**Background**
Sewer inspection crews need a steerable pipe inspection camera crawler. It is lowered into a manhole, drives along the pipe on a tether and sends live pictures to a control desk. Crews also need to look into side connections and judge cracks.

**Goals**
- Work in pipes of 225 to 700 mm bore, with the lens on the pipe's axis. Lowest to highest lens position within 15 s.
- View all round without unwinding, and at least 110 degrees to either side of straight ahead.
- Carry its own light, and put a scale for crack widths in the picture.
- Drive at 12 m/min in the smallest pipes and 20 m/min in the largest.
- Pull 80 N of tether drag in a wet pipe (friction 0.5).
- Change over to another pipe size on site with hand tools and the housings closed.

**Constraints**
- At most 21 kg, and 800 mm long when lowered.
- Supply: 48 V, 210 W through the existing tether, with one data pair and one video pair. The tether ends in a six-pole M-coded M12 plug inside a strain sleeve of 28 mm, whose flange measures 33.5 x 4 mm.
- The tether may be pulled with 1,000 N to recover the crawler.
- The existing lowering hook has two prongs, 54 mm apart inside and 6 mm thick, with notches for 10 mm pins. Each may jerk with 300 N.
- IP68 in sewage. Crews fill their equipment with dry nitrogen; the housings must hold 1 bar inside.
- 120 a year. Build cost at most 9,000 euro, with little money for tooling.

# The design

**What the two pipe sizes demand**

At 225 mm the machine must be low and narrow. At 700 mm the lens must rise to about 350 mm. At the 21 kg limit the weight is 206 N. A side that can spin its wheels at a dry friction of 0.8 then needs 206 / 2 x 0.8 x 0.065 = 5.4 N m on 130 mm wheels.

**Staying off the belly in a small pipe**

1. *Eight small driven wheels.* Wheels of 80 mm keep the 65 mm deep body low, but leave only 5 mm under its belly on a flat floor and 12 mm in a 225 mm pipe. With two axles 265 mm apart, a higher joint lip could catch the belly in the 185 mm between the tyres. Four axles leave gaps of 11.3 mm at most.

2. *Large wheels added for large pipes.* One wheel size cannot serve both ends: the machine is 247 mm wide on its large wheels and would not enter 225 mm. Four 130 x 49 mm wheels therefore go on outboard of the outer small ones. Each sits on a spacer that three M3 screws hold to the axle, and is clamped by one slotted M8 screw. Three pins carry the torque.

3. *Two motors in all, and a gear train on each side.* A motor per wheel would mean eight motors with their bridges, against the cost aim. Instead, each side has four 33-tooth axle gears joined by three idlers, so all its wheels turn the same way and it steers by skidding. A belt would need a tensioner. A bought 3 N m gear motor drives the front axle through a 2:1 bevel pair: 3 x 2 x 0.92 = 5.5 N m. Its 116 rpm becomes 58 rpm at the wheels.

4. *One double-row bearing per stub axle.* The large tyre's crown runs 41.5 mm outboard of the bearing's middle. Half the weight on one wheel gives 103 N x 41.5 mm = 4.3 N m, and skidding adds 82 N x 65 mm = 5.3 N m. One narrow single-row bearing would meet that by tilting. A 15 x 32 x 13 mm double-row bearing sits with its shaft seal in a flanged cartridge that comes out from outside once the axle's circlip is off.

**Raising the lens and keeping it level**

5. *A folding arm with a parallel link.* A telescopic mast for a 300 mm rise has no room to collapse in a 225 mm pipe. An arm of 370 mm lies on the lid and rises 370 x sin 55° = 303 mm. Folded, the head carrier stands 6 mm ahead of the body's nose; a shorter arm would bring them together. The link keeps the carrier level without another motor.

6. *A worm, then a sector.* The level arm needs about 14 N m: an estimated 3.2 kg at 0.37 m plus 1.5 kg at 0.185 m. A single-start worm of module 1.5 giving the whole ratio would need a wheel of some 146 mm. A 30-tooth wheel followed by a 17:55 pinion and sector gives 97:1 and hangs from the lid into the body. The 1.1 N m motor gives 1.1 x 97 x 0.23 = 24.5 N m at the arm. There is no brake: the worm's lead angle of 4.8° locks only at a friction above 0.08. Whether the greased worm creeps when shaken has to be tested before release.

7. *A clutch between arm and worm.* A blow on the head must not strip the teeth. A disc spring puts 4,000 N on two linings: 4,000 x 2 x 0.01525 x 0.11 = 13.4 N m, or 43 N m at the arm. The angle sensor sits after the clutch, so a slip does not falsify it. An acetal rest under the arm lands on the lid when the arm is folded; the sector meets the lid's ceiling at 55 degrees.

**Seeing all round**

8. *A rotating fork with a panning camera.* Endless rotation rules out a wound cable, so a twelve-way slip ring lies in the hollow spindle, which runs in two 20 x 32 mm bearings. Rotation gets 0.22 x 3.5 x 0.9 = 0.69 N m and pan 0.1 x 2.7 x 0.9 = 0.24 N m. Both mainly fight seal drag, which has to be measured. Each has a slip clutch. Pan works to 130 degrees each way; a pin stops it at 137 and zeroes its encoder.

9. *Light from a removable arched bar.* Four lensed LEDs stand above the head. The bar plugs into a socket that stays tight without it. Four small LEDs and two laser dots, 28 mm apart, sit beside the lens; the dots give the scale.

**Keeping sewage out and taking the pulls**

10. *Two gas-filled housings.* At 1 bar the lid is pushed up by about 80 x 363 mm x 0.1 MPa = 2,900 N, or 363 N on average on each of eight M4 screws. Double-lip seals serve the wheels, lift and head rotation; X-rings serve the pan.

11. *Pulls bypass the plug.* A coupling ring draws the tether's sleeve onto a stainless tail. Its four M4 screws take 250 N each, or 28 MPa. The hook holds two stainless studs in the lid, reached through windows in the arm. At the inner end of a stud's 4.6 mm thread relief, 300 N x 5 mm / 9.6 mm³ gives 156 MPa.

**Making 120 a year**

- Body, lid, carrier, light bar and head shells: milled or turned from 6061 aluminium. Castings would need tools that this volume cannot repay. Pockets therefore have cutter radii.
- Arm: laser cut and bent from 2.5 mm stainless 304. Link: cut from 8 mm stainless, its bores reamed.
- Drive gears, clutch hub and sector: hobbed and case-hardened.
- Axles and lift shaft: hardened stainless 420, ground where seals run.
- Tyres: NBR moulded onto rims and hubs, the main tooling expense.
- Cable tray and gear guard: printed in ASA, without tools.
- Bought: motors, bevel gears, worm wheel, bearings, seals, slip ring, camera, optics, converter, engraved warning plate.

**Leads and power**

- A converter in the lid makes 24 V. Both drives, the lift and the head take 24 x (2 x 2.9 + 1.1 + 1.0) = 190 W at most, leaving about a tenth of the 210 W for losses.
- Leads between body and lid loop in a tray above the drive motors, away from the gears.
- One 4.5 mm cable runs along the arm's edge, with slack at both hinges. It is potted into a sealed elbow at each end.

**Order of assembly and service**

1. Press in the idler pins; fit idlers, axle cartridges and gears.
2. Fit drive motors, tray, tail and gear guard.
3. Build the lift shaft, main board, converter and lift gearing into the lid; set the clutch, plug the leads and close.
4. Glue the warning plate into the carrier. Add levers, link, carrier and arm; clip in the cable.
5. In the head, press the spindle into the front bearing with its inner ring backed by a tube. Press in the rear bearing afterwards by both rings, so no force crosses the balls.
6. Plug in the head and draw it home with two cone-point screws. Fit light bar and wheels, fill and leak-test.

**Check against the brief**

- Pipes of 225 to 700 mm, lens centred: met. At 225 mm the light bar clears the wall by 6 mm; 700 mm needs about 40 degrees of lift.
- Lift time: met, 55 degrees at 5 degrees/s is 11 s.
- View: met, endless and 130 degrees each way.
- Light: to be tested. Crack scale: not shown; the lasers' bores leave only 0.4° to set them parallel, so the bought modules' aim must be checked, or the bores widened.
- Speed: met, 14.1 m/min on small wheels at 225 mm and 22.4 on large at 700 mm, where the tyres touch the pipe.
- Tether drag: to be tested in a wet pipe. 18.5 kg gives 181 N x 0.5 = 91 N of grip. Without the large wheels, some 3 kg lighter, it is about 76 N, and only the wedging of the wheels in a round pipe can make up the rest. At 225 mm the small wheels press on the wall at 35 degrees to the vertical, which raises the grip to 76 / cos 35° = 93 N; at 300 mm, where the large wheels already fit, it is still 76 / cos 25° = 84 N. The mass is an estimate: weigh it, and add ballast if the grip falls short.
- Change on site: met once the missing screws named here are added, with a screwdriver and a hex key. For the smallest pipes the four spacers come off too, and twelve more short M3 screws, which the model still lacks, then hold the rims.
- Mass: met, 18.5 kg estimated. Length folded: met, 712 mm.
- Supply: to be tested; converter and main board may lose 20 W together. Tether plug: met, by a six-pole M-coded socket. Sleeve: its 28 mm pass the ring's 29 mm bore, but the buyer must confirm that it clears the socket's 22 mm flange.
- Tether pull of 1,000 N: met, 28 MPa in stainless screws that yield at 210 MPa or more. Hook load of 300 N a side: not shown; 156 MPa leaves out notch and tightening, and stainless 303 can yield near 205 MPa. Work both in, or use stronger studs. The lid also fills the hook's 54 mm exactly and must be narrowed there.
- IP68 and 1 bar: to be tested. Two lid screws on each side stand 197.5 mm apart, the place to watch: how far the joint opens there at 1 bar is to be worked out.
- 120 a year: met by processes that need little tooling. Cost: not costed, so undecided until quotes are set against the 9,000 euro; two drive motors, bought gearing and stock material serve it.

Trade-offs I accept, and two points still open:
- Pipes under 205 mm need the light bar off, and 150 mm pipes would need smaller wheels.
- There is no parking brake on the wheels.
- At the arm's upper stop the clutch no longer softens a blow from below; sector and lid must take it, and their strength needs a sum.
- A large wheel's screw can bite before its pins drop in, so the fitter must turn the wheel until it seats.
- Removing the head opens the gas filling, which makes it a bench job. At 1 bar the gas pushes on the 60 mm spigot with 2,827 mm² x 0.1 MPa = 283 N and could throw the head at the fitter, so a stainless plate of 36 x 14 mm, let into the carrier's top, warns him to let the gas out at its valve's bleed pin before either cone-point screw is loosened. It lies just behind the light bar, which must come off before the upper screw can be reached. It helps only a fitter who reads it. The hazard remains until a catch, not in the model yet, holds the head while the gas escapes.

design.py (build123d, millimetres) builds the pieces and their assembly, and ends with product, the parts list, where each made piece names the folder of its shop programs. Its other words: bodies: what moves as one, the first standing still; joins: how the copies of a body hold; joints: a tree, each at 0 in the pose drawn; stops: copies that meet at the end of a range; loops: pins that close a linkage; couples: gears, screws, belts and cables; rolls: how it runs on the floor; cables: drawn only; order: each copy with the way it comes from, and how far; show: about six seconds of the product at work; along: threaded on before the wire is fixed; yearly: how many are made in a year; spec: the ratings, loads, sizes and flows of such a product; drives: what moves each axis; tools: tool points with their payload. Part 1 of 5:

FILE: design.py
"""Steerable eight-wheel pipe inspection crawler with electric lift, light bar and pan-and-rotate camera head.

The crawler looks toward -y; its left side is +x. The front axle lies at y = 0.
"""
import math

from build123d import *


# ---------------------------------------------------------------- pose and ranges
LIFT, LIFT_MOST = 40.5, 55  # arm above level
PAN, PAN_MOST = 24, 130

# ---------------------------------------------------------------- wheel drive; *_X is measured from the centre plane
TYRE_D, TYRE_W, TYRE_X, TYRE_CROWN, TYRE_PROFILE_R, TYRE_SHOULDER_R = 130, 49, 97.5, -10, 70, 12  # the crown lies inboard of the tyre's middle
GROOVES, GROOVE_W, GROOVE_DEPTH, GROOVE_LAND = 20, 8.5, 4, 1.2
HUB_D, HUB_BORE, HUB_X, HUB_FLOOR_X = 86, 80, (72.5, 123), 113
SPACER_D, SPACER_PILOT_D = 45, 20
WHEEL_SCREW_D, WHEEL_SCREW_HEAD, WHEEL_SCREW_L, WHEEL_SLOT = 8, 26, 18, 2.5
WHEEL_SCREW_RELIEF, SPACER_MOUTH = (6.2, 3), 0.4  # the thread's relief under the head, and the chamfer of its tapped hole
BASE_TYRE_D, BASE_TYRE_X, RIM_D, RIM_X, RIM_WEB_X = 80, (51.5, 67.5), 62, (51, 68.5), 63.5
WHEEL_PCD, AXLE_FLANGE_D, AXLE_FLANGE_X = 35, 44, 59
AXLE_Z = TYRE_D / 2
MODULE, BACKLASH, AXLE_TEETH, IDLER_TEETH = 1.25, 0.1, 33, (40, 33, 40)
MESHES = [MODULE * (AXLE_TEETH + teeth) / 2 for teeth in IDLER_TEETH]
AXLES = [2 * sum(MESHES[:k]) for k in range(4)]
IDLERS = [y + mesh for y, mesh in zip(AXLES, MESHES)]
GEAR_X, GEAR_RECESS_D, GEAR_SEAT_X = (32, 37.5), 19, 33.6
HEX, HEX_PLAY, HEX_CORNER = 10, 0.05, 0.6  # across flats of every shaft end, its play, and the corner radius in a hardened gear
AXLE_BEARING, AXLE_BEARING_X, AXLE_SEAL, AXLE_SEAL_X = (15, 32, 13), 39.5, (17, 30, 5), 53.4  # double-row bearing 3002
CARTRIDGE_D, CARTRIDGE_FLANGE, CARTRIDGE_PCD, CARTRIDGE_TAP, PORT_LIP_D = 38, (56, 4), 50, 8.5, 29  # the wall's lip backs the bearing's outer ring
IDLER_PIN_D, IDLER_BEARING, IDLER_BEARING_X, IDLER_LIP_D, IDLER_SEAL_X = 12, (10, 19, 5), 32.7, 17.4, 46.5  # bearing 6800
IDLER_HUB, SNAP_GROOVE, SNAP_RING = (24, 39.8), (19.6, 1.1), (1, 1.75)  # hub: diameter and end; groove and section of the snap ring SB 19 in it
CLIP_GROOVE, CLIP_T, AXLE_COLLAR, IDLER_COLLAR = (9.6, 1.1), 1, 1.2, 0.8  # DIN 471 for a 10 mm shaft, and what stands beyond the groove
BEVEL_TEETH, BEVEL_FACE, BEVEL_WEB_X = (16, 32), 7, 23.5
MOTOR_X, MOTOR_Y = 15.5, 36
# gear motors: diameter, lengths of gearbox, motor and encoder, boss, screw circle, screw, count, shaft, shaft length, and the journal on its end
DRIVE_MOTOR = dict(d=30, gear=43, can=56, encoder=12, boss=16, pcd=22, screw=3, holes=4, shaft=6, out=21, nose=8)
LIFT_MOTOR = dict(d=28, gear=35, can=42, encoder=0, boss=10, pcd=20, screw=3, holes=2, shaft=6, out=20)
ROLL_MOTOR = dict(d=16, gear=20, can=17, encoder=5, boss=7, pcd=13, screw=2, holes=2, shaft=3, out=12)
MOUNT_W, MOUNT_T, MOUNT_FOOT, MOUNT_TOP = 61, 6, (19, -8, 6), DRIVE_MOTOR["d"] / 2  # foot: half width, front end, thickness
MOUNT_SCREWS, MOUNT_DOWELS = [(0, -1), (0, 21)], [(-12, -1), (12, -1)]
SUPPORT_W, SUPPORT_Y, SUPPORT_TOP, SUPPORT_FOOT, NOSE_BUSH = 42, (7, 12.5), 6, 6, (5, 7, 5)

# ---------------------------------------------------------------- body; heights from the axles
BODY_W, BODY_Y, BODY_Z, CORNER, CHIN = 100, (-44, 341), (-35, 30), 3.5, 22
BAY_W, BAY_Y, BAY_R, PAD_Z, TRENCH_Z = 76, (-30, 329), 10, -22, -28
TRENCH_W, TRENCH_Y, WELL_Y = 18, (-23, 300), (46, 166)
HUB_RELIEF = (32, 20, 26, IDLER_HUB[1] + 0.5)  # in the wall, for each idler's hub: the cutter and its travel, height, floor
CHANNEL_W, CHANNEL_END = 28, 316  # the tether's leads lie in it, under the lift's gearing
GUARD_T, GUARD_W, GUARD_TOP = 1.6, 60, 27.4  # the cable tray and the gear guard: walls, width over them, upper edge
TRAY_Y, TRAY_FLOOR, TRAY_FRONT, TRAY_SCREWS = (26, 149), 2, (40, 38), [(side * MOTOR_X, MOTOR_Y - MOUNT_T / 2) for side in (1, -1)]  # front wall: width and upper edge
GUARD_Y, GUARD_RETURN, GUARD_STRIP, RISER = (150, 225.5), 22, (40, 298), ((8, 16), (178, 205))  # where the returns end; the channel's cover: width and end; a lead's slot
GUARD_SCREWS = [(side * 17, y) for side in (1, -1) for y in (212, 294)]
FLANK_HOLES, FLANK_TAP = (15, 76), (4, 7)  # two tapped holes in each flank: radius and angle about the middle idler; thread and depth
LID_SCREWS = [(side * 44, y) for side in (1, -1) for y in (-39, *IDLERS[:2], 330)]
TAIL_Z, TAIL_PILOT, TAIL_FLANGE, TAIL_PCD, TAIL_BORE = -2, 22, (55, 6), 46, 14.5
TAIL_NECK, TAIL_FLATS, TAIL_THREAD, TAIL_L, TAIL_RING = (38, 75), (28, 14, 66), (36, 1.5), 88, (44, 20)
TAIL_LIP = (29, 3.2)  # bore and thickness; it draws the tether sleeve's 33.5 x 4 flange onto the neck's end
CORD, CORD_GROOVE = 1.5, (2, 1.15)  # O-ring cord, and its groove's width and depth: squeezed 23 %
FINE_CORD, FINE_GROOVE, FINE_LAND = 1, (1.5, 0.8), 0.6  # the same where room is short, squeezed 20 %, and the wall inside a face's groove

# ---------------------------------------------------------------- lid; heights from its seam
FLANGE_T, LID_PILOT = 7, 2
ROOF_Z, ROOF_EDGE, ROOF_SHOULDER, NOSE_END, NOSE_R = 45, (35, 40.5), (40, 34), 15, 63
UNDERCUT_X, UNDERCUT_ANGLE, UNDERCUT_END, UNDERCUT_R, STEP_X, STEP_Y = 27, 14, 210, 20, 36, 234
HUMP_Y, HUMP_Z, HUMP_TOP, HUMP_FOOT, TAIL_END, TAIL_R, TAIL_W, TAIL_Y = 258, 53, 13, (34, 39.5), 353, 60, 68, 318
GROOVE_FRONT, GROOVE_REAR, GROOVE_Y, GROOVE_R = (14, 35), (8.6, 38), (231, 326), 6  # width and floor
HOOK_RECESS, STUD_AT, STUD = [(57, 55), (66, 11), (92, 11), (133, 55)], (73, 37), (10, 7)
DISH_Y, DISH_Z, DISH_R, DIMPLE = 78, 38.5, (330, 16), ((-8, 80), 4, 38)  # the groove's widening: middle, floor, radii along and across; the blind hole in it: place, diameter, floor
VALVE_AT, LID_ELBOW_AT, LID_ELBOW_Z = (-17, 84), (-12.3, 243), 41.5
ROOM_W, ROOM_Y, ROOM_Z = 44, (-15, 290), 26
POST_ROOM, GEAR_ROOM, SENSOR_ROOM = ((-32, 32), (220, 296), 4), ((-23.5, 23.5), (238, 318), ROOM_Z), ((-23.5, 23.5), (278, 314), 33)  # x, y and ceiling
SECTOR_ROOM = ((8, 23.5), (260, 318), 38.5)  # its ceiling is the lift's upper stop
CONVERTER, CONVERTER_Y, CONVERTER_HOLES = (37, 58, 13), 195, [(-9.5, -34), (9.5, 34)]
SENSOR_LEAD, SENSOR_LEAD_X, SENSOR_CLIPS = 3, -20.3, (270, 254)  # it is clipped to the ceiling, beside the lift's gearing
P_CLIP, P_CLIP_SCREW, P_CLIP_GAP = (10, 1.2, 14.5), 9.5, 0.2  # band's width and thickness, and its legs' length; from the lead to the screw; between the legs
EYE_NOTCH = (277, 314, 2.5)  # front, rear, floor
MAIN_BOARD, MAIN_BOARD_Y, BOARD_T, BOARD_SPACER = (40, 164), 72, 1.6, 5
MAIN_BOARD_HOLES = [(x, y) for y in (-76, -18, 76) for x in (-15, 15)]
MAIN_PLUGS = dict(head=(9.5, 67), sensor=(-9.5, 67), tether=(9.5, 56), supply=(9.5, 24), lift=(-9.5, 24), left=(-9.5, -4), right=(9.5, -4))
BRIDGE_OFFSET, GAP_PAD = (0.6, 10.5), (28, 14)  # each bridge from its plug; the pad that takes the drive bridges' heat to the lid

# ---------------------------------------------------------------- lift
PIVOT_Y, PIVOT_Z = 301, 14  # on the lid
ARM_L, ARM_T, ARM_BEND_R, ARM_W, ARM_EYE_R = 370, 2.5, 2.5, 96, 11
ARM_FLANK, ARM_LIP, ARM_FACETS, ARM_BEND, LIP_BEND = (4, 22), 11, (11, 31.5), 30, 60
ARM_BACK, ARM_LIPS, ARM_RELIEF = (21, 374), (93, 320), 3  # along the arm from its pivot
ARM_WINDOW = [(158, 4), (250, 4), (250, 17.5), (173, 17.5)]  # along the arm, and up the wide facet from its corner; it keeps one thickness from the bend
ARM_SCREWS, ARM_CLIPS, CLIP_ON_LIP = [(44, 9), (71, 9)], (120, 165, 245), 7
REST_AT, REST, REST_SLOT, REST_SCREW_X = 282, (26, 16), (10, 6.5), 9  # the folded arm's rest: place, width and length; the link's slot and the web over it
LINK_OFFSET, LINK_T, LINK_H, LINK_EYE_R = (11, 31), 8, 8, 6.5
LINK_BUSH, LINK_PIN_X = (6, 8, 8), 8  # the pin's shoulder ends at this x
LINK_PIN = dict(d=6, long=20, thread=5, tip=9.5, neck=(3.86, 2.4), head=(10, 4.5))  # shoulder screw ISO 7379
SHAFT_D, LIFT_BUSH, LIFT_SEAL, LIFT_SEAL_SEAT = 12, (12, 14, 8), (12, 22, 7), 7.3  # seal to DIN 3760
LIFT_WASHER, LIFT_SPACER, LIFT_PLAY = (12.2, 20, 1), (12.2, 18, 15), 0.1  # on either side of the sector, they locate the shaft between the lid's walls
LEVER_T, LEVER_EYE_R, CAP, PIVOT_SEAT_X = 5, 10.5, (21, 4), 36
ARM_IN = ARM_W / 2 - ARM_T
# The worm turns a wheel on a countershaft, whose pinion drives a sector on the lift shaft: 30 x 55 / 17 = 97 to 1. All of it runs in lithium EP grease.
WORM_MODULE, WORM_D, WHEEL_TEETH, WHEEL_W, WORM_Z = 1.5, 18, 30, 10, -7  # the worm's height is from the axles
WORM_ANGLE = math.degrees(math.asin(WORM_MODULE / WORM_D))
WORM_LEAD = math.pi * WORM_MODULE / math.cos(math.radians(WORM_ANGLE))
WORM_DROP = (WORM_D + WHEEL_TEETH * WORM_LEAD / math.pi) / 2  # centre distance
LIFT_TEETH, LIFT_PINION_X, SECTOR_X, SECTOR_HUB, SECTOR_TEETH = (17, 55), (10, 22.9), (11, 22.4), (22, -4.5), 13  # hub: diameter and end
LIFT_MESH = MODULE * sum(LIFT_TEETH) / 2
MESH_DIP = math.degrees(math.asin((BODY_Z[1] + PIVOT_Z - WORM_Z - WORM_DROP) / LIFT_MESH))  # the countershaft lies ahead of the lift axis, and so far below level
COUNTER_Y = PIVOT_Y - LIFT_MESH * math.cos(math.radians(MESH_DIP))
COUNTER_PIN, COUNTER_BUSH, COUNTER_WASHER = (8, 60), (8, 10, 12), (8.2, 14, 0.5)
WORM_BEARING, WORM_BEARING_Y, WORM_THREAD, WORM_COLLAR_D = (10, 22, 6), (-24.5, 19), (-11, 12), 13.2  # bearing 6900; from the countershaft
WORM_SCREW_Y, WORM_PLAY, WORM_SEAT_L, WORM_SHIM = -14.7, 0.12, 16, (16, 21.9, 0.5)  # shim ring DIN 988
BRACKET_X, BRACKET_DECK, BRACKET_BED, BRACKET_WALL, BRACKET_EARS, PLATE_T = (23.5, 31), 14, (27, -12), 22, (64, 8), 5  # walls, half height, bed's width and floor, lengths
BRACKET_Y = (WORM_BEARING_Y[0] - WORM_SHIM[2] - 0.1, 27.5)  # leaves the worm 0.1 of end play
BRACKET_SCREWS, BRACKET_DOWELS, BRACKET_DOWEL = [(x, y) for x in (-27.5, 27.5) for y in (-17, 17)], [(27.25, -27), (-27.25, 27)], (4, 14, 6)
PLATE_SCREWS = [(-18.5, 0), (18.5, 0)]  # on either side of the worm, whose forward thrust the plate takes
CLUTCH_D, CLUTCH_PITCH, CLUTCH_FLATS, LINING, PRESSURE_T, CLUTCH_NUT = 18, 1.5, 15, (18.3, 40, 1), 4, (18, 30, 6)
SECTOR_PIN, SECTOR_PIN_X, LIFT_MAGNET = (5, 22), 3, (16, 22, 3)
# The nut is set until the greased clutch slips at 13.4 N m, which is 43 N m at the arm and three times the moment of the level arm:
# the disc spring, squeezed from 2.8 to 2.35 high, puts 4000 N on two wet linings of mean radius 15.3, at a friction of 0.11.
DISC_SPRING = (35.5, 18.3, 2, 2.35)  # outside, bore, sheet, height
PRESSURE_X = WHEEL_W / 2 + LINING[2] + PRESSURE_T  # the outer face of either pressure ring
LIFT_SENSOR, LIFT_SENSOR_AT = (10, 10, 7), (SECTOR_HUB[1] - LIFT_MAGNET[2] / 2, PIVOT_Y)

# ---------------------------------------------------------------- carrier and light bar; from the head axis at the carrier's face
HINGE_Y, HINGE_Z, CARRIER_W, CARRIER_TOP = 76, 13, 88.6, 55.7
CARRIER_ROWS = [(0, 35.5, 36.5), (28, 41, 41), (62, 45, 34), (95, 45.5, 20)]  # y, half width, depth of the belly
SHOULDER_R, SHOULDER_Y, TOWER_R, LINK_SLOT_Z = 19, 62, 8, 21
SPIGOT, SPIGOT_LAND, SPIGOT_KEY, CAVITY, LIGHT_WAY = (60, 18), (61, 10.5), (63.6, 2), (54, 68), (8, 30)  # the key is a register with one flat
# Two cone-point screws, from above and below, hold the head. Their seats in the spigot lie a little ahead of them, so that they draw the collar onto the carrier's face.
LOCK_SCREW, LOCK_POINT, LOCK_Y, LOCK_SEAT, LOCK_DRAW, LOCK_WELL = (6, 8), 1.5, 6.5, 5.5, 0.2, (6.5, 38)  # ISO 4027; the upper one's well and its floor
CARRIER_ELBOW_AT, CARRIER_VALVE_AT, LAMP_PLUG = (-12.3, 18), (9, 8), (14, 10, 5, 6)  # lengths of socket and plug, and the plug's nose
WARNING_PLATE, WARNING_Y = (36, 14, 0.5), 53  # width, length and thickness; it lies flush in the carrier's top, behind the light bar
BAR_CENTRE_Z, BAR_R, BAR_HALF, BAR_SEAT, BAR_L, BAR_Y = -52, 128, 20.5, (20, 56), 46, -2
LED_ANGLES = (-28.5, -9.5, 9.5, 28.5)
FACE_SCREWS_POLAR = [(138, 0), (118, 0), *[(r, side * a) for side in (1, -1) for r, a in ((138, 19), (116, 19), (144.3, 30), (115, 33.5))]]
FACEPLATE_T, LENS_OPENING, LED_CHANNEL = 4, 22, 12
LENS_D, LENS_FLANGE, LENS_H, LENS_POCKET = 25, 2, 13.4, 15.6  # each lens hangs by its flange on a shoulder of the bar, which leaves 0.6 for the board's tolerance and its tape
BAR_SCREWS, BAR_SCREW_SEAT, BAR_THREAD_Z = [(-35, 33), (35, 33)], 84.5, 47.5
BAR_SEAM = (36, 0.5, 0.3)  # place, width and depth; the rear cover is one with the bar

# ---------------------------------------------------------------- head; lengths forward from the carrier's face
HEAD_D, COLLAR_L, COLLAR_CREST, COLLAR_ENDS = 78, 50, 33, (33.5, 37.6)
FLUTES, FLUTE_R, FLUTE_DEPTH, FLUTE_START = 6, 9.5, 1.1, -10
ROLL_BEARING, ROLL_BEARING_Z, ROLL_SEAL = (20, 32, 7), (20, 35.5), (25, 35, 7)  # bearing 6804
ROLL_SLEEVE, PAN_SLEEVE, VENT = (22, 25, 8), (12, 15, 3.5), (2, 32.5)  # hardened tracks of the seals; the hole that lets the nitrogen into the spindle
HEAD_MODULE, HEAD_BACKLASH, ROLL_TEETH, PAN_TEETH = 0.5, 0.05, (16, 56), (14, 38)
ROLL_MESH, PAN_MESH = HEAD_MODULE * sum(ROLL_TEETH) / 2, HEAD_MODULE * sum(PAN_TEETH) / 2
ROLL_GEAR_Z, ROLL_PINION_Z, CLUTCH_RING_T, ROLL_NUT = (13.2, 16.7), (13, 16.5), 2, (20, 27, 3.5)
TAB_WASHER, TAB_PLAY, KEYWAY = (20.3, 26, 0.5), 0.2, (3, 1.5, 15.2)  # bore, outside, sheet; the tab's play in the spindle's keyway; the keyway's width, depth and end
ROLL_NUT_Z, KEYWAY_FLOOR = ROLL_GEAR_Z[0] - TAB_WASHER[2] - ROLL_NUT[2], ROLL_BEARING[0] / 2 - KEYWAY[1]
HOLDER_D, HOLDER_Z, STANDOFF_R, STANDOFF_L, INDEX_R = 53, (5, 7.5), 22, 50, 11.7
SLIP_RING, SLIP_ROTOR, SPINDLE_END = (12.5, 3, 22), (6, 30), 8.5
RING_POLES = "NEAR_FEED PAN_M1 PAN_M2 +3V3 PAN_A PAN_B LASER NEAR FOCUS VIDEO GND +5V"  # ways 1 to 12 of the slip ring, which joins both its plugs pole to pole
HEAD_BOARD_D, HEAD_PLUGS = 52, dict(arm=(9, 16.5), light=(0, 10), index=(11, 6.5), ring=(0, -1), roll=(0, -12))
FORK_D, FORK_Z, FORK_GAP, PAN_AXIS, CAMERA_D, CAMERA_H = 73, 50.5, 43, 104, 54, 42
SCALLOP = [(37, 51.5), (21, 73), (12, 82)]
CHEEK_R, CHEEK_DOME, CHEEK_SCREW_SEAT = 27.5, [(28, 23), (22.5, 32), (8, 37)], 25
CHEEK_SCREWS = [(side * 19, y) for side in (1, -1) for y in (36, 48)]  # behind the pan axis
CHEEK_DOWELS, WIRE_WAY, WIRE_D = [(-11, 32), (11, 32)], (7, 38), 0.7
COVER_W, COVER_Y, COVER_R, COVER_Z, COVER_SCREW = 20, (14, 44), (2, 6), 29, (6.5, 17.5)  # its ends and their corners, front and rear
PAN_BEARING, PAN_BEARING_Z, PAN_SHOULDER_D, WIRE_HOLE = (10, 15, 4), 25, 11.2, (4, 32.7, 12)  # bearing 6700; the hole's diameter, its height under the cover, and its slope
PAN_SEAL, PAN_GROOVE, PAN_LIP = (15.6, 1.78), (18.1, 2), (15.2, 0.8)  # X-ring AS568-016, squeezed 13 % in a closed groove; the bore and width of the groove's lips
PAN_SPRING, PAN_SPRING_FREE = (12, 14.6, 0.15, 0.9, 3), 1.45  # wave washer: bore, outside, sheet, working height, waves; 4 to 13 N over the 0.3 that the stack may stray
PAN_STOP, STOP_PIN, STOP_R, STOP_GROOVE = 137, (3, 8, 5.5), 23, (4, 2.5)  # the pin's diameter, length and seat; its radius; its groove's width and depth
STEM_D, STEM_Z, SLIP_BAND, STEM_CLIP = 5, (-34, -8.5), (5, 6, 5), (4, 9, 0.7)  # the pan gear's tolerance ring; its washer DIN 6799: groove, outside, thickness
CAMERA_SPLIT, CAMERA_FRONT, CAMERA_ROOM = 12.5, 22, (32, 36, 18)  # room: width, height, rear wall
CAMERA_SCREWS = [(side * 19.7, z) for side in (1, -1) for z in (15.5, -15.5)]
FACE_SCALLOP, FACE_NOTCH = (12.5, 24, 0.5), (21.5, 19, 1.7)  # on either side of the lens: nearest point, radius, depth; in each corner: x, z, radius
NEAR_LEDS = [(side * 11.3, z) for side in (1, -1) for z in (11.3, -11.3)]
LASERS, LASER, PORT_GLASS = [(-14, 0), (14, 0)], (4, 8), (4.5, 1)
MODULE_SCREWS, MODULE_EAR, CAMERA_BOARD = [(-4.5, 11.5), (4.5, 11.5)], 1.5, (31, (-14, 17.5), 17)  # board: width, height, and the gap for the module
CAMERA_PLUGS = dict(ring=(-12, -1), motor=(12, -3.5), camera=(12, 5.5))
LED_LEADS, LEAD_HOLE = (-1.27, 1.27), 0.9
BEZEL_D, BEZEL_H, BEZEL_SEAT, BEZEL_OPENING, WINDOW, WINDOW_SEAL = 23.5, 2, (20, 3), 14, (16, 3), 14
PAN_MOTOR, PAN_MOTOR_Z, PAN_GEAR_Z, SADDLE, SADDLE_PITCH = (12, 10, 30, 5), -12.5, (-17.5, -14.5, -10.5), (24, 11.3, 10), 18
CABLE_D, WIRE_BUSH = 4.5, (4.6, 6, 12)
ELBOW_PLUG, ELBOW, ELBOW_SCREW, ELBOW_WAY, ELBOW_TAP = (10, 5), (14.4, 7), 11, (7, 3.4), 9.5  # plug; width and height; the screw's distance; bore, and height of the outlet
ELBOW_EDGE = 0.8

PITCH = {2: 0.4, 2.5: 0.45, 3: 0.5, 4: 0.7, 5: 0.8, 6: 1, 8: 1.25}
CAP_HEAD = {2: (3.8, 1.5), 3: (5.5, 2.5), 4: (7, 3), 5: (8.5, 4)}  # ISO 4762: head diameter, key
SUNK_HEAD = {3: (6.72, 2), 4: (8.96, 2.5), 5: (11.2, 3)}  # ISO 10642: head diameter, key
PRESS, TIGHT = 0.03, 0.02  # interference of a ground pin in a reamed hole; undersize of a dowel's hole
SNUG, FIRM, BOND = 0.01, 0.005, 0.04  # undersize of a ball bearing's seat (M7); oversize of its ground journal (k5); play of a bonded seat
FAST = 0.015  # undersize of a seat that turns under its load (N6); its bearing has C3 clearance


# ================================================================ sketches
def polar(r, angle):
    return r * math.cos(math.radians(angle)), r * math.sin(math.radians(angle))


def ring_of(r, count, start=0):
    return [polar(r, start + k * 360 / count) for k in range(count)]


def corners(points):
    """A closed (r, z) profile; a third number breaks that corner with a chamfer."""
    out = []
    for before, (r, z, *size), after in zip(points[-1:] + points[:-1], points, points[1:] + points[:1]):
        for other in (before, after) if size else ():
            share = size[0] / math.dist((r, z), other[:2])
            out.append((r + (other[0] - r) * share, z + (other[1] - z) * share))
        if not size:
            out.append((r, z))
    return out


def outline(plane, points):
    with BuildSketch(plane) as sketch:
        Polygon(*corners(list(points)), align=None)
    return sketch.sketch


def half_section(points):
    return outline(Plane.XZ, points)


def circles(plane, spots, d):
    with BuildSketch(plane) as sketch:
        with Locations(*spots):
            Circle(d / 2)
    return sketch.sketch


def panel(plane, u, v, radius=0):
    """A rectangle from u[0] to u[1] and v[0] to v[1]."""
    with BuildSketch(plane) as sketch:
        with Locations((sum(u) / 2, sum(v) / 2)):
            Rectangle(u[1] - u[0], v[1] - v[0])
        if radius:
            fillet(sketch.vertices(), radius)
    return sketch.sketch


def hexagon(plane, flats, corner=0):
    with BuildSketch(plane) as sketch:
        RegularPolygon(flats / 2, 6, major_radius=False)
        if corner:
            fillet(sketch.vertices(), corner)
    return sketch.sketch


def d_bore(plane, shaft):
    """For a motor's shaft, whose flat is 0.5 deep and faces +x."""
    return circles(plane, [(0, 0)], shaft + BOND) & panel(plane, (-shaft, (shaft + BOND) / 2 - 0.5), span(2 * shaft))


def span(width, middle=0):
    return middle - width / 2, middle + width / 2


def level(z):
    return Plane.XY.offset(z)


def across(y):
    """The plane at y, with x and z as its axes; it faces forward."""
    return Plane.XZ.offset(-y)


def flank(x):
    """The plane at x, with y and z as its axes; it faces left."""
    return Plane.YZ.offset(x)


def at(origin, z, x=None):
    return Location(Plane(origin, x_dir=x, z_dir=z))


def half_tooth(module, teeth, backlash, r):
    """Half the angle that a 20 degree involute tooth spans at radius r."""
    pitch, pressure = module * teeth / 2, math.radians(20)
    roll = math.acos(min(pitch * math.cos(pressure) / r, 1))
    return math.degrees((math.pi * module / 2 - backlash) / (2 * pitch) + math.tan(pressure) - pressure - math.tan(roll) + roll)


def gear_outline(plane, module, teeth, backlash):
    """Involute teeth, the first on the plane's x axis."""
    pitch = module * teeth / 2
    root, tip = pitch - 1.25 * module, pitch + module
    start = max(root, pitch * math.cos(math.radians(20)))
    with BuildSketch(plane) as sketch:
        with BuildLine():
            for k in range(teeth):
                middle, foot = k * 360 / teeth, half_tooth(module, teeth, backlash, start)
                rise, fall = ([polar(r, middle + side * half_tooth(module, teeth, backlash, r)) for r in (start, (start + tip) / 2, tip)] for side in (-1, 1))
                ThreePointArc(*rise)
                Line(rise[-1], fall[-1])
                ThreePointArc(*fall)
                gap = [polar(root, middle + foot), polar(root, middle + 360 / teeth - foot)]
                Polyline(*([fall[0], *gap, polar(start, middle + 360 / teeth - foot)] if start > root else gap))
        make_face()
    return sketch.sketch


# ================================================================ body and lid
def body_plan(z):
    return outline(level(z), [(x, y, CORNER) for x, y in zip((-BODY_W / 2, BODY_W / 2, BODY_W / 2, -BODY_W / 2), (BODY_Y[0], BODY_Y[0], BODY_Y[1], BODY_Y[1]))])


TAIL_SCREWS = [(x, TAIL_Z + z) for x, z in ring_of(TAIL_PCD / 2, 4, 45)]
CARTRIDGE_SCREWS, PORT_FLOOR_X = ring_of(CARTRIDGE_PCD / 2, 4, 45), AXLE_BEARING_X - 0.1
PORT_SCREWS = [(y + u, z) for y in AXLES for u, z in CARTRIDGE_SCREWS]
FLOOR_HOLE, FLOOR_DOWEL, LID_THREAD, TAIL_TAP, GUARD_TAP = 10.5, (5, 18, 6), 12, 9, 8
GUARD_Z, FLANK_SCREWS = PAD_Z - GUARD_T, [(IDLERS[1] + y, z) for y, z in ring_of(FLANK_HOLES[0], 2, FLANK_HOLES[1])]
BODY_SIDE = [(BODY_Y[0], BODY_Z[1]), (BODY_Y[0], BODY_Z[0] + CHIN), (BODY_Y[0] + CHIN, BODY_Z[0]), (BODY_Y[1], BODY_Z[0]), (BODY_Y[1], BODY_Z[1])]
RELIEF_X = HUB_RELIEF[3] - HUB_RELIEF[0] / 2  # the cutter's centre


def make_body():
    wall, rear = BODY_W / 2, BODY_Y[1]
    with BuildPart() as body:
        extrude(outline(flank(-wall), BODY_SIDE), amount=BODY_W, dir=(1, 0, 0))
        chamfer([edge for face in body.faces().filter_by(Axis.X) for edge in face.edges().sort_by(Axis.Z)[:-1]], CORNER)
        extrude(panel(level(PAD_Z), span(BAY_W), BAY_Y, BAY_R), amount=BODY_Z[1] - PAD_Z, mode=Mode.SUBTRACT)
        extrude(panel(level(GUARD_Z), span(BAY_W), (WELL_Y[1] - BAY_R, BAY_Y[1]), BAY_R), amount=GUARD_T, mode=Mode.SUBTRACT)  # seat of the gear guard
        with BuildSketch(level(TRENCH_Z)) as trenches:  # room for the gears
            with Locations(*[(x, sum(TRENCH_Y) / 2) for x in span(BAY_W - TRENCH_W)]):
                SlotOverall(TRENCH_Y[1] - TRENCH_Y[0], TRENCH_W, rotation=90)
            with Locations((0, sum(WELL_Y) / 2)):
                Rectangle(BAY_W - TRENCH_W, WELL_Y[1] - WELL_Y[0])
            with Locations((0, (WELL_Y[0] + CHANNEL_END) / 2)):
                SlotOverall(CHANNEL_END - WELL_Y[0], CHANNEL_W, rotation=90)
        extrude(amount=PAD_Z - TRENCH_Z, mode=Mode.SUBTRACT)
        with BuildSketch():  # room for the idlers' hubs
            with Locations(*[(side * RELIEF_X, y) for side in (1, -1) for y in IDLERS]):
                SlotCenterToCenter(HUB_RELIEF[1], HUB_RELIEF[0], rotation=90)
        extrude(amount=HUB_RELIEF[2] / 2, both=True, mode=Mode.SUBTRACT)
        for side in (1, -1):
            face, axles, idlers = flank(side * wall), [(y, 0) for y in AXLES], [(y, 0) for y in IDLERS]
            extrude(circles(face, axles, PORT_LIP_D), amount=side * (BAY_W / 2 - wall), mode=Mode.SUBTRACT)
            extrude(circles(face, axles, CARTRIDGE_D), amount=side * (PORT_FLOOR_X - wall), mode=Mode.SUBTRACT)
            extrude(circles(face, axles, CARTRIDGE_D + 2 * CORD_GROOVE[0]), amount=-side * CORD_GROOVE[1], mode=Mode.SUBTRACT)
            extrude(circles(face, PORT_SCREWS, 3), amount=-side * CARTRIDGE_TAP, mode=Mode.SUBTRACT)
            extrude(circles(face, idlers, IDLER_PIN_D), amount=side * (BAY_W / 2 - wall), mode=Mode.SUBTRACT)
            extrude(circles(face, FLANK_SCREWS, FLANK_TAP[0]), amount=-side * FLANK_TAP[1], mode=Mode.SUBTRACT)
        extrude(circles(across(rear), [(0, TAIL_Z)], TAIL_PILOT), amount=rear - BAY_Y[1], mode=Mode.SUBTRACT)
        extrude(circles(across(rear), [(0, TAIL_Z)], TAIL_PILOT + 2 * CORD_GROOVE[0]), amount=CORD_GROOVE[1], mode=Mode.SUBTRACT)
        extrude(circles(across(rear), TAIL_SCREWS, 4), amount=TAIL_TAP, mode=Mode.SUBTRACT)
        extrude(circles(level(BODY_Z[1]), LID_SCREWS, 4), amount=-LID_THREAD, mode=Mode.SUBTRACT)
        extrude(circles(level(PAD_Z), MOUNT_SCREWS, 5), amount=-FLOOR_HOLE, mode=Mode.SUBTRACT)
        extrude(circles(level(PAD_Z), MOUNT_DOWELS, FLOOR_DOWEL[0] - TIGHT), amount=-FLOOR_DOWEL[2], mode=Mode.SUBTRACT)
        extrude(circles(level(GUARD_Z), GUARD_SCREWS, 3), amount=-GUARD_TAP, mode=Mode.SUBTRACT)
    return body.part


def make_cable_tray():
    """It lies on the drive motors and takes the leads' loops as the lid closes; its walls keep them from the gears. Heights from the axles."""
    with BuildPart() as tray:
        extrude(panel(level(MOUNT_TOP), span(GUARD_W), TRAY_Y, 3 + GUARD_T), amount=GUARD_TOP - MOUNT_TOP)
        extrude(panel(level(MOUNT_TOP + TRAY_FLOOR), span(GUARD_W - 2 * GUARD_T), (TRAY_Y[0] + GUARD_T, TRAY_Y[1] + GUARD_W), 3), amount=GUARD_TOP, mode=Mode.SUBTRACT)
        extrude(panel(level(GUARD_TOP), span(TRAY_FRONT[0]), (TRAY_Y[0], TRAY_Y[0] + GUARD_T)), amount=TRAY_FRONT[1] - GUARD_TOP)
        extrude(circles(level(MOUNT_TOP), TRAY_SCREWS, 3.5), amount=TRAY_FLOOR, mode=Mode.SUBTRACT)
    return tray.part


def make_gear_guard():
    """It covers the channel of the tether's leads, and walls them in where they rise beside the lift motor. Heights from the axles."""
    with BuildPart() as guard:
        with BuildSketch(level(GUARD_Z)) as floor:
            add(panel(Plane.XY, span(GUARD_W), GUARD_Y))
            fillet(floor.vertices().group_by(Axis.Y)[-1], 3 + GUARD_T)
        extrude(amount=GUARD_TOP - GUARD_Z)
        extrude(panel(level(PAD_Z), span(GUARD_W - 2 * GUARD_T), (GUARD_Y[0] - GUARD_W, GUARD_Y[1] - GUARD_T), 3), amount=GUARD_W, mode=Mode.SUBTRACT)
        extrude(panel(level(PAD_Z), span(2 * GUARD_RETURN), GUARD_Y), amount=GUARD_W, mode=Mode.SUBTRACT)
        extrude(panel(level(GUARD_Z), span(GUARD_STRIP[0]), (GUARD_Y[0], GUARD_STRIP[1]), 3), amount=GUARD_T)
        for side in (1, -1):
            extrude(panel(level(GUARD_Z), sorted(side * x for x in RISER[0]), RISER[1], 3), amount=GUARD_T, mode=Mode.SUBTRACT)
        extrude(circles(level(GUARD_Z), GUARD_SCREWS, 3.5), amount=GUARD_T, mode=Mode.SUBTRACT)
    return guard.part


def seal_path(plane, out):
    """The bay's outline, grown by out."""
    return panel(plane, span(BAY_W + 2 * out), (BAY_Y[0] - out, BAY_Y[1] + out), BAY_R + out)


LID_LAND, LID_SCREW_SEAT = 1, 2.8
LINK_AT = (PIVOT_Y + LINK_OFFSET[0], PIVOT_Z + LINK_OFFSET[1])
BOARD_SCREWS = [(x, MAIN_BOARD_Y + y) for x, y in MAIN_BOARD_HOLES]
CONVERTER_SCREWS, CEILING_TAP = [(x, CONVERTER_Y + y) for x, y in CONVERTER_HOLES], 9
CLIP_SCREWS = [(SENSOR_LEAD_X + P_CLIP_SCREW, y) for y in SENSOR_CLIPS]
POST_SCREWS, POST_DOWELS = ([(x, COUNTER_Y + y) for x, y in spots] for spots in (BRACKET_SCREWS, BRACKET_DOWELS))
LID_ROOMS = [POST_ROOM, (span(ROOM_W), ROOM_Y, ROOM_Z), GEAR_ROOM, SENSOR_ROOM, SECTOR_ROOM]
VALVE = (5, 8, 38.5)  # thread, well, seat
ELBOW_SEAL_D, LID_ELBOW_SCREW = ELBOW_PLUG[0] + 2.6, (LID_ELBOW_AT[0] - ELBOW_SCREW, LID_ELBOW_AT[1])
STUD_THREAD, STUD_L, STUD_RELIEF = 6, 9, (4.6, 2)
LINK_HEAD_X, LINK_TIP_X, LINK_WELLS = LINK_PIN_X - LINK_PIN["long"], LINK_PIN_X + LINK_PIN["tip"], (11, 7)  # wells of the pin's head and of its tap


def link_pin_way(spot, end):
    """The pin comes from the right; its thread is tapped through as far as end."""
    head, shoulder, tapped = LINK_WELLS[0] / 2, LINK_PIN["d"] / 2, LINK_PIN["thread"] / 2
    with BuildPart() as way:
        revolve(outline(Plane((0, *spot)), [(-BODY_W / 2, 0), (-BODY_W / 2, head), (LINK_HEAD_X, head), (LINK_HEAD_X, shoulder), (LINK_PIN_X, shoulder), (LINK_PIN_X, tapped), (end, tapped), (end, 0)]),
                Axis((0, *spot), (1, 0, 0)))
    return way.part


def elbow_seat():
    """A flat on the roof for the cable's elbow, and the channel by which the cable leaves it"""
    (x, y), wide, seat = LID_ELBOW_AT, ELBOW[0] + 0.6, level(LID_ELBOW_Z)
    return panel(seat, (-ROOF_SHOULDER[0], x + wide / 2), span(wide, y), 3.2) + panel(seat, span(7, x), (y, y + 19), 3.2)


def make_lid():
    front, wide, top = BODY_Y[0], ROOF_SHOULDER[0], HUMP_Z + 2
    lean = (top - FLANGE_T) * math.tan(math.radians(UNDERCUT_ANGLE))
    with BuildPart() as lid:
        with BuildSketch(across(front)):  # vaulted roof
            with BuildLine():
                ThreePointArc((-ROOF_EDGE[0], ROOF_EDGE[1]), (0, ROOF_Z), ROOF_EDGE)
                Polyline(ROOF_EDGE, ROOF_SHOULDER, (wide, 0), (-wide, 0), (-wide, ROOF_SHOULDER[1]), (-ROOF_EDGE[0], ROOF_EDGE[1]))
            make_face()
        extrude(amount=front - TAIL_END)
        with BuildSketch(Plane.YZ):  # hump over the lift drive
            with BuildLine():
                TangentArc((PIVOT_Y, HUMP_Z), (HUMP_Y, ROOF_Z - 1), tangent=(-1, 0))
                Polyline((HUMP_Y, ROOF_Z - 1), (HUMP_Y - 20, ROOF_SHOULDER[1]), (TAIL_END, ROOF_SHOULDER[1]), (TAIL_END, HUMP_Z), (PIVOT_Y, HUMP_Z))
            make_face()
        hump = extrude(amount=HUMP_FOOT[0], both=True, mode=Mode.PRIVATE)
        gable = outline(across(0), [(HUMP_TOP, HUMP_Z), HUMP_FOOT, (HUMP_FOOT[0], 0), (-HUMP_FOOT[0], 0), (-HUMP_FOOT[0], HUMP_FOOT[1]), (-HUMP_TOP, HUMP_Z)])
        add(hump & extrude(gable, amount=-TAIL_END, mode=Mode.PRIVATE))
        with BuildSketch(Plane.YZ):  # nose and tail
            with BuildLine():
                nose = RadiusArc((front, FLANGE_T), (NOSE_END, ROOF_Z + 0.5), NOSE_R)
                Polyline(nose @ 1, (NOSE_END, top), (front, top), nose @ 0)
            make_face()
            with BuildLine():
                tail = JernArc((PIVOT_Y, HUMP_Z), (1, 0), TAIL_R, -75)
                Polyline(tail @ 1, ((tail @ 1).X, top), (PIVOT_Y, top), tail @ 0)
            make_face()
        extrude(amount=BODY_W, both=True, mode=Mode.SUBTRACT)
        for side in (1, -1):
            edge = UNDERCUT_X + UNDERCUT_R
            extrude(outline(across(UNDERCUT_END), [(side * UNDERCUT_X, FLANGE_T), (side * edge, FLANGE_T), (side * edge, top), (side * (UNDERCUT_X + lean), top)]), amount=UNDERCUT_END - front, mode=Mode.SUBTRACT)
            with Locations((side * edge, UNDERCUT_END, FLANGE_T)):
                Cone(UNDERCUT_R, UNDERCUT_R - lean, top - FLANGE_T, align=(Align.CENTER, Align.CENTER, Align.MIN), mode=Mode.SUBTRACT)
            extrude(panel(level(FLANGE_T), span(BODY_W, side * (STEP_X + BODY_W / 2)), (0, STEP_Y), BAY_R), amount=top, mode=Mode.SUBTRACT)
            extrude(panel(level(0), span(BODY_W, side * (TAIL_W + BODY_W) / 2), (TAIL_Y, TAIL_END + 2 * BAY_R), BAY_R), amount=top, mode=Mode.SUBTRACT)
        extrude(body_plan(0), amount=FLANGE_T)
        extrude(seal_path(level(0), -0.1), amount=-LID_PILOT)
        extrude(seal_path(level(0), LID_LAND + CORD_GROOVE[0]) - seal_path(level(0), LID_LAND), amount=CORD_GROOVE[1], dir=(0, 0, 1), mode=Mode.SUBTRACT)
        # groove for the link, and the guides of the lowering hook
        groove = extrude(panel(level(GROOVE_FRONT[1]), span(GROOVE_FRONT[0]), (front - BAY_R, GROOVE_Y[0]), GROOVE_R + 0.5), amount=top, mode=Mode.PRIVATE)
        add(groove.solid().fillet(GROOVE_R, groove.faces().sort_by(Axis.Z)[0].edges()), mode=Mode.SUBTRACT)
        with Locations(Plane.YZ), Locations((DISH_Y, DISH_Z + sum(DISH_R))):
            Torus(*DISH_R, mode=Mode.SUBTRACT)
        extrude(circles(level(DIMPLE[2]), [DIMPLE[0]], DIMPLE[1]), amount=top, mode=Mode.SUBTRACT)
        extrude(panel(level(GROOVE_REAR[1]), span(GROOVE_REAR[0]), (GROOVE_Y[0] - 10, GROOVE_Y[1]), 3.5), amount=top, mode=Mode.SUBTRACT)
        for side in (1, -1):
            with BuildSketch(flank(side * UNDERCUT_X)) as recess:
                Polygon(*HOOK_RECESS, align=None)
                fillet(recess.vertices().group_by(Axis.Y)[0], 6)
            extrude(amount=side * UNDERCUT_R, mode=Mode.SUBTRACT)
            extrude(circles(flank(side * UNDERCUT_X), [STUD_AT], STUD_THREAD), amount=-side * LID_THREAD, mode=Mode.SUBTRACT)
            extrude(panel(flank(side * wide), EYE_NOTCH[:2], (EYE_NOTCH[2], top), 4), amount=side * UNDERCUT_R, mode=Mode.SUBTRACT)
            extrude(circles(flank(side * wide), [(PIVOT_Y, PIVOT_Z)], LIFT_SEAL[1]), amount=-side * LIFT_SEAL_SEAT, mode=Mode.SUBTRACT)
        for x, y, ceiling in LID_ROOMS:  # for the main board, the converter and the lift's gearing
            extrude(panel(level(ceiling), x, y, 6.5), amount=-top, mode=Mode.SUBTRACT)
        extrude(circles(level(POST_ROOM[2]), POST_SCREWS, 4), amount=LID_THREAD, mode=Mode.SUBTRACT)
        extrude(circles(level(POST_ROOM[2]), POST_DOWELS, BRACKET_DOWEL[0] - TIGHT), amount=BRACKET_DOWEL[2], mode=Mode.SUBTRACT)
        extrude(circles(Plane.YZ, [(PIVOT_Y, PIVOT_Z)], LIFT_BUSH[1]), amount=wide, both=True, mode=Mode.SUBTRACT)
        add(link_pin_way(LINK_AT, LINK_TIP_X), mode=Mode.SUBTRACT)
        extrude(circles(flank(LINK_TIP_X), [LINK_AT], LINK_WELLS[1]), amount=BODY_W, mode=Mode.SUBTRACT)
        extrude(circles(level(0), LID_SCREWS, 4.5), amount=FLANGE_T, mode=Mode.SUBTRACT)
        extrude(circles(level(LID_SCREW_SEAT), LID_SCREWS, 7.5), amount=FLANGE_T - LID_SCREW_SEAT, mode=Mode.SUBTRACT)
        extrude(circles(level(ROOM_Z), BOARD_SCREWS, 3), amount=CEILING_TAP, mode=Mode.SUBTRACT)
        extrude(circles(level(ROOM_Z), CONVERTER_SCREWS + CLIP_SCREWS, 4), amount=CEILING_TAP, mode=Mode.SUBTRACT)
        extrude(circles(level(0), [VALVE_AT], VALVE[0]), amount=top, mode=Mode.SUBTRACT)
        extrude(circles(level(VALVE[2]), [VALVE_AT], VALVE[1]), amount=top, mode=Mode.SUBTRACT)
        extrude(elbow_seat(), amount=top, mode=Mode.SUBTRACT)
        extrude(circles(level(0), [LID_ELBOW_AT], ELBOW_PLUG[0]), amount=top, mode=Mode.SUBTRACT)
        extrude(circles(level(LID_ELBOW_Z), [LID_ELBOW_AT], ELBOW_SEAL_D), amount=-FINE_GROOVE[1], mode=Mode.SUBTRACT)
        extrude(circles(level(LID_ELBOW_Z), [LID_ELBOW_SCREW], 4), amount=-ELBOW_TAP, mode=Mode.SUBTRACT)
    return lid.part


def elbow_outline(plane):
    with BuildSketch(plane) as sketch:
        SlotCenterPoint((ELBOW_SCREW / 2 - 0.5, 0), (0, 0), ELBOW[0])
    return sketch.sketch


def make_cable_elbow():
    """The arm's cable is potted into it; the bore that it stands in lets the cable's plug through. The cable leaves toward -y."""
    with BuildPart() as elbow:
        extrude(elbow_outline(Plane.XY), amount=ELBOW[1])
        chamfer(elbow.faces().sort_by(Axis.Z)[-1].edges(), ELBOW_EDGE)
        revolve(half_section([(0, 0), (0, -ELBOW_PLUG[1]), (ELBOW_PLUG[0] / 2 - 0.05, -ELBOW_PLUG[1], 0.3), (ELBOW_PLUG[0] / 2 - 0.05, 0)]), Axis.Z)
        extrude(circles(level(-ELBOW_PLUG[1]), [(0, 0)], ELBOW_WAY[0]), amount=ELBOW_PLUG[1] + ELBOW[1] - 1, mode=Mode.SUBTRACT)
        extrude(circles(Plane.XZ, [(0, ELBOW_WAY[1])], CABLE_D + 0.1), amount=ELBOW[0], mode=Mode.SUBTRACT)
        with Locations((ELBOW_SCREW, 0, ELBOW[1])):
            CounterSinkHole(2.25, SUNK_HEAD[4][0] / 2, ELBOW[1], 90)
    return elbow.part


STUD_PROFILE = [(0, -STUD_L), (STUD_THREAD / 2, -STUD_L, 0.6), (STUD_THREAD / 2, -STUD_RELIEF[1]), (STUD_RELIEF[0] / 2, -STUD_RELIEF[1]), (STUD_RELIEF[0] / 2, 0),
                (STUD[0] / 2, 0), (STUD[0] / 2, STUD[1], 0.8), (0, STUD[1])]


def make_hook_stud():
    with BuildPart() as stud:
        revolve(half_section(STUD_PROFILE), Axis.Z)
    return stud.part


TAIL_SOCKET = (16, 1.5, 14)  # panel thread of the M12 socket, pitch, length

TAIL_PROFILE = [(TAIL_BORE / 2, -8), (TAIL_PILOT / 2 - 0.03, -8, 0.8), (TAIL_PILOT / 2 - 0.03, 0), (TAIL_FLANGE[0] / 2, 0, 0.5), (TAIL_FLANGE[0] / 2, TAIL_FLANGE[1], 0.8),
                (TAIL_NECK[0] / 2, TAIL_FLANGE[1]), (TAIL_NECK[0] / 2, TAIL_NECK[1]), (TAIL_THREAD[0] / 2 - 1.2, TAIL_NECK[1]), (TAIL_THREAD[0] / 2 - 1.2, TAIL_NECK[1] + 3),
                (TAIL_THREAD[0] / 2, TAIL_NECK[1] + 3), (TAIL_THREAD[0] / 2, TAIL_L, 1), (TAIL_SOCKET[0] / 2 + CORD_GROOVE[0], TAIL_L),
                (TAIL_SOCKET[0] / 2 + CORD_GROOVE[0], TAIL_L - CORD_GROOVE[1]), (TAIL_SOCKET[0] / 2, TAIL_L - CORD_GROOVE[1]), (TAIL_SOCKET[0] / 2, TAIL_L - 18), (TAIL_BORE / 2, TAIL_L - 18)]


def make_tail_neck():
    with BuildPart() as neck:
        revolve(half_section(TAIL_PROFILE), Axis.Z)
        for side in (1, -1):
            extrude(panel(flank(side * TAIL_FLATS[0] / 2), span(TAIL_FLANGE[0]), TAIL_FLATS[1:]), amount=side * TAIL_NECK[0], mode=Mode.SUBTRACT)
        extrude(circles(Plane.XY, ring_of(TAIL_PCD / 2, 4, 45), 4.5), amount=TAIL_FLANGE[1], mode=Mode.SUBTRACT)
    return neck.part


TAIL_LIP_Z = TAIL_RING[1] - TAIL_LIP[1]
TAIL_RELIEF = (TAIL_THREAD[0] + 0.5, (TAIL_LIP_Z - 3, TAIL_LIP_Z))
TAIL_RING_PROFILE = [(TAIL_THREAD[0] / 2, 0), (TAIL_RING[0] / 2, 0, 1), (TAIL_RING[0] / 2, TAIL_RING[1], 1), (TAIL_LIP[0] / 2, TAIL_RING[1]), (TAIL_LIP[0] / 2, TAIL_LIP_Z),
                     (TAIL_RELIEF[0] / 2, TAIL_LIP_Z), (TAIL_RELIEF[0] / 2, TAIL_RELIEF[1][0]), (TAIL_THREAD[0] / 2, TAIL_RELIEF[1][0])]


def make_coupling_ring():
    """A knurled union nut: its lip takes the tether's pull from the flange of the strain sleeve, past the socket."""
    with BuildPart() as ring:
        revolve(half_section(TAIL_RING_PROFILE), Axis.Z)
    return ring.part


# ================================================================ wheel drive; z runs outward from the centre plane
AXLE_SHOULDER, CARTRIDGE_FACE_X = AXLE_BEARING_X + AXLE_BEARING[2], BODY_W / 2 + CARTRIDGE_FLANGE[1]
CARTRIDGE_X, AXLE_SEAT_R, CARTRIDGE_WEB_D = (AXLE_BEARING_X + 0.2, AXLE_SEAL_X + AXLE_SEAL[2]), (AXLE_BEARING[1] - SNUG) / 2, 27.4
CARTRIDGE_PROFILE = [
    (AXLE_SEAT_R, CARTRIDGE_X[0], 0.3), (CARTRIDGE_D / 2 - 0.02, CARTRIDGE_X[0], 0.6), (CARTRIDGE_D / 2 - 0.02, BODY_W / 2), (CARTRIDGE_FLANGE[0] / 2, BODY_W / 2),
    (CARTRIDGE_FLANGE[0] / 2, CARTRIDGE_FACE_X, 0.4), (CARTRIDGE_D / 2, CARTRIDGE_FACE_X), (CARTRIDGE_D / 2, CARTRIDGE_X[1], 0.5), (AXLE_SEAL[1] / 2, CARTRIDGE_X[1], 0.4),
    (AXLE_SEAL[1] / 2, AXLE_SEAL_X), (CARTRIDGE_WEB_D / 2, AXLE_SEAL_X), (CARTRIDGE_WEB_D / 2, AXLE_SHOULDER), (AXLE_SEAT_R, AXLE_SHOULDER)]


def make_cartridge():
    """Its screws stand outside the axle's flange, where a straight key reaches them."""
    with BuildPart() as cartridge:
        revolve(half_section(CARTRIDGE_PROFILE), Axis.Z)
        extrude(circles(level(BODY_W / 2), CARTRIDGE_SCREWS, 3.4), amount=CARTRIDGE_FLANGE[1], mode=Mode.SUBTRACT)
    return cartridge.part


def clip_end(seat, r, collar):
    """A 10 mm shaft end with its circlip groove, below the face at seat."""
    groove = seat - CLIP_GROOVE[1]
    return [(0, groove - collar), (r, groove - collar, 0.2), (r, groove), (CLIP_GROOVE[0] / 2, groove), (CLIP_GROOVE[0] / 2, seat)]


AXLE_R, HEX_BLANK = (AXLE_BEARING[0] + FIRM) / 2, 12


def axle_profile(seat):
    return [*clip_end(seat, (HEX - HEX_PLAY) / 2, AXLE_COLLAR), (HEX_BLANK / 2, seat, 0.5), (HEX_BLANK / 2, AXLE_BEARING_X), (AXLE_R, AXLE_BEARING_X, 0.4), (AXLE_R, AXLE_SHOULDER),
            (AXLE_SEAL[0] / 2, AXLE_SHOULDER, 0.4), (AXLE_SEAL[0] / 2, AXLE_FLANGE_X), (AXLE_FLANGE_D / 2 - 0.02, AXLE_FLANGE_X, 0.3), (AXLE_FLANGE_D / 2 - 0.02, RIM_WEB_X, 0.5), (0, RIM_WEB_X)]


def make_axle(seat=GEAR_SEAT_X):
    with BuildPart() as axle:
        revolve(half_section(axle_profile(seat)), Axis.Z)
        extrude(circles(level(seat), [(0, 0)], 2 * HEX_BLANK) - hexagon(level(seat), HEX - HEX_PLAY, HEX_CORNER), amount=AXLE_BEARING_X - seat, dir=(0, 0, 1), mode=Mode.SUBTRACT)
        extrude(circles(level(AXLE_FLANGE_X), ring_of(WHEEL_PCD / 2, 3), 3), amount=RIM_WEB_X - AXLE_FLANGE_X, mode=Mode.SUBTRACT)
    return axle.part


def make_drive_axle():
    """Longer, for the bevel gear."""
    return make_axle(BEVEL_WEB_X)


AXLE_GEAR_R, AXLE_GEAR_BOSS = MODULE * (AXLE_TEETH + 2) / 2, 19  # the boss bears on the bearing's inner ring
AXLE_GEAR_PROFILE = [(HEX / 2, GEAR_SEAT_X), (GEAR_RECESS_D / 2, GEAR_SEAT_X, 0.6), (GEAR_RECESS_D / 2, GEAR_X[0]), (AXLE_GEAR_R, GEAR_X[0]), (AXLE_GEAR_R, GEAR_X[1]),
                     (AXLE_GEAR_BOSS / 2, GEAR_X[1]), (AXLE_GEAR_BOSS / 2, AXLE_BEARING_X), (HEX / 2, AXLE_BEARING_X, 0.3)]


def make_axle_gear():
    """The whole train runs in lithium EP grease."""
    with BuildPart() as gear:
        revolve(half_section(AXLE_GEAR_PROFILE), Axis.Z)
        extrude(gear_outline(level(GEAR_X[0]), MODULE, AXLE_TEETH, BACKLASH), amount=AXLE_BEARING_X - GEAR_X[0], mode=Mode.INTERSECT)
        extrude(hexagon(level(GEAR_X[0]), HEX, HEX_CORNER), amount=AXLE_BEARING_X - GEAR_X[0], mode=Mode.SUBTRACT)
    return gear.part


IDLER_SEAT_R, IDLER_SHOULDER = (IDLER_BEARING[1] - FAST) / 2, IDLER_BEARING_X + IDLER_BEARING[2]


def ring_groove(r, z, width, depth):
    return [(r, z - width / 2), (r - depth, z - width / 2), (r - depth, z + width / 2), (r, z + width / 2)]


def idler_profile(teeth):
    tip, hub = MODULE * (teeth + 2) / 2, IDLER_HUB[0] / 2
    groove = ring_groove(IDLER_SEAT_R, IDLER_SHOULDER + SNAP_GROOVE[1] / 2, SNAP_GROOVE[1], IDLER_SEAT_R - SNAP_GROOVE[0] / 2)
    return [(IDLER_LIP_D / 2, IDLER_BEARING_X), (IDLER_LIP_D / 2, GEAR_X[0]), (tip, GEAR_X[0]), (tip, GEAR_X[1]), (hub, GEAR_X[1], 0.6), (hub, IDLER_HUB[1], 0.3),
            (IDLER_SEAT_R, IDLER_HUB[1], 0.3), *groove[::-1], (IDLER_SEAT_R, IDLER_BEARING_X)]


def make_idler(teeth=IDLER_TEETH[0]):
    """The bearing's outer ring is shut in between its lip and the snap ring in its hub."""
    with BuildPart() as idler:
        revolve(half_section(idler_profile(teeth)), Axis.Z)
        extrude(gear_outline(level(GEAR_X[0]), MODULE, teeth, BACKLASH), amount=IDLER_HUB[1] - GEAR_X[0], mode=Mode.INTERSECT)
    return idler.part


def make_middle_idler():
    return make_idler(IDLER_TEETH[1])


IDLER_JOURNAL_R, IDLER_SHANK_R, IDLER_HEAD = (IDLER_BEARING[0] + FIRM) / 2, (IDLER_PIN_D + PRESS) / 2, (14, 0.8)
IDLER_PIN_PROFILE = [*clip_end(IDLER_BEARING_X, IDLER_JOURNAL_R, IDLER_COLLAR), (IDLER_JOURNAL_R, IDLER_BEARING_X), (IDLER_JOURNAL_R, IDLER_SHOULDER), (IDLER_SHANK_R, IDLER_SHOULDER, 0.3),
                     *ring_groove(IDLER_SHANK_R, IDLER_SEAL_X, *FINE_GROOVE), (IDLER_SHANK_R, BODY_W / 2), (IDLER_HEAD[0] / 2, BODY_W / 2),
                     (IDLER_HEAD[0] / 2, BODY_W / 2 + IDLER_HEAD[1], 0.3), (0, BODY_W / 2 + IDLER_HEAD[1])]


def make_idler_pin():
    with BuildPart() as pin:
        revolve(half_section(IDLER_PIN_PROFILE), Axis.Z)
    return pin.part


def motor_holes(motor):
    return ring_of(motor["pcd"] / 2, motor["holes"], 45 if motor["holes"] == 4 else 0)


MOUNT_BOSSES = [(side * MOTOR_X, 0) for side in (1, -1)]
MOUNT_HOLES = [(x + u, v) for x, _ in MOUNT_BOSSES for u, v in motor_holes(DRIVE_MOTOR)]


def make_motor_mount():
    """Carries both drive motors; heights from the axles."""
    with BuildPart() as mount:
        extrude(panel(across(MOTOR_Y), span(MOUNT_W), (PAD_Z, MOUNT_TOP)), amount=MOUNT_T)
        extrude(panel(level(PAD_Z), span(2 * MOUNT_FOOT[0]), (MOUNT_FOOT[1], MOTOR_Y), 3), amount=MOUNT_FOOT[2])
        fillet(mount.edges().filter_by(Axis.Z).filter_by_position(Axis.X, -MOUNT_FOOT[0], MOUNT_FOOT[0]).filter_by_position(Axis.Y, MOTOR_Y - MOUNT_T, MOTOR_Y - MOUNT_T), 5.5)
        extrude(circles(across(MOTOR_Y), MOUNT_BOSSES, DRIVE_MOTOR["boss"]), amount=MOUNT_T, mode=Mode.SUBTRACT)
        extrude(circles(across(MOTOR_Y), MOUNT_HOLES, 3.4), amount=MOUNT_T, mode=Mode.SUBTRACT)
        extrude(circles(level(PAD_Z), MOUNT_SCREWS, 5.5), amount=MOUNT_FOOT[2], mode=Mode.SUBTRACT)
        extrude(circles(level(PAD_Z), MOUNT_DOWELS, FLOOR_DOWEL[0] + TIGHT), amount=MOUNT_FOOT[2], mode=Mode.SUBTRACT)
        extrude(circles(level(MOUNT_TOP), TRAY_SCREWS, 3), amount=-MOUNT_TOP, mode=Mode.SUBTRACT)
    return mount.part


SUPPORT_Z = PAD_Z + MOUNT_FOOT[2]


def make_pinion_support():
    """Carries the journals on the ends of both motor shafts, so that each bevel pinion runs between two bearings."""
    with BuildPart() as support:
        extrude(panel(across(SUPPORT_Y[1]), span(SUPPORT_W), (SUPPORT_Z, SUPPORT_TOP)), amount=SUPPORT_Y[1] - SUPPORT_Y[0])
        extrude(panel(level(SUPPORT_Z), span(SUPPORT_W), (MOUNT_FOOT[1], SUPPORT_Y[1])), amount=SUPPORT_FOOT)
        extrude(circles(across(SUPPORT_Y[1]), MOUNT_BOSSES, NOSE_BUSH[1]), amount=SUPPORT_Y[1] - SUPPORT_Y[0], mode=Mode.SUBTRACT)
        extrude(circles(level(SUPPORT_Z), MOUNT_SCREWS[:1], 5.5), amount=SUPPORT_FOOT, mode=Mode.SUBTRACT)
        extrude(circles(level(SUPPORT_Z), MOUNT_DOWELS, FLOOR_DOWEL[0] + TIGHT), amount=SUPPORT_FOOT, mode=Mode.SUBTRACT)
    return support.part


# ================================================================ wheels
RIM_HOLLOW_R = CARTRIDGE_FLANGE[0] / 2 + 0.7
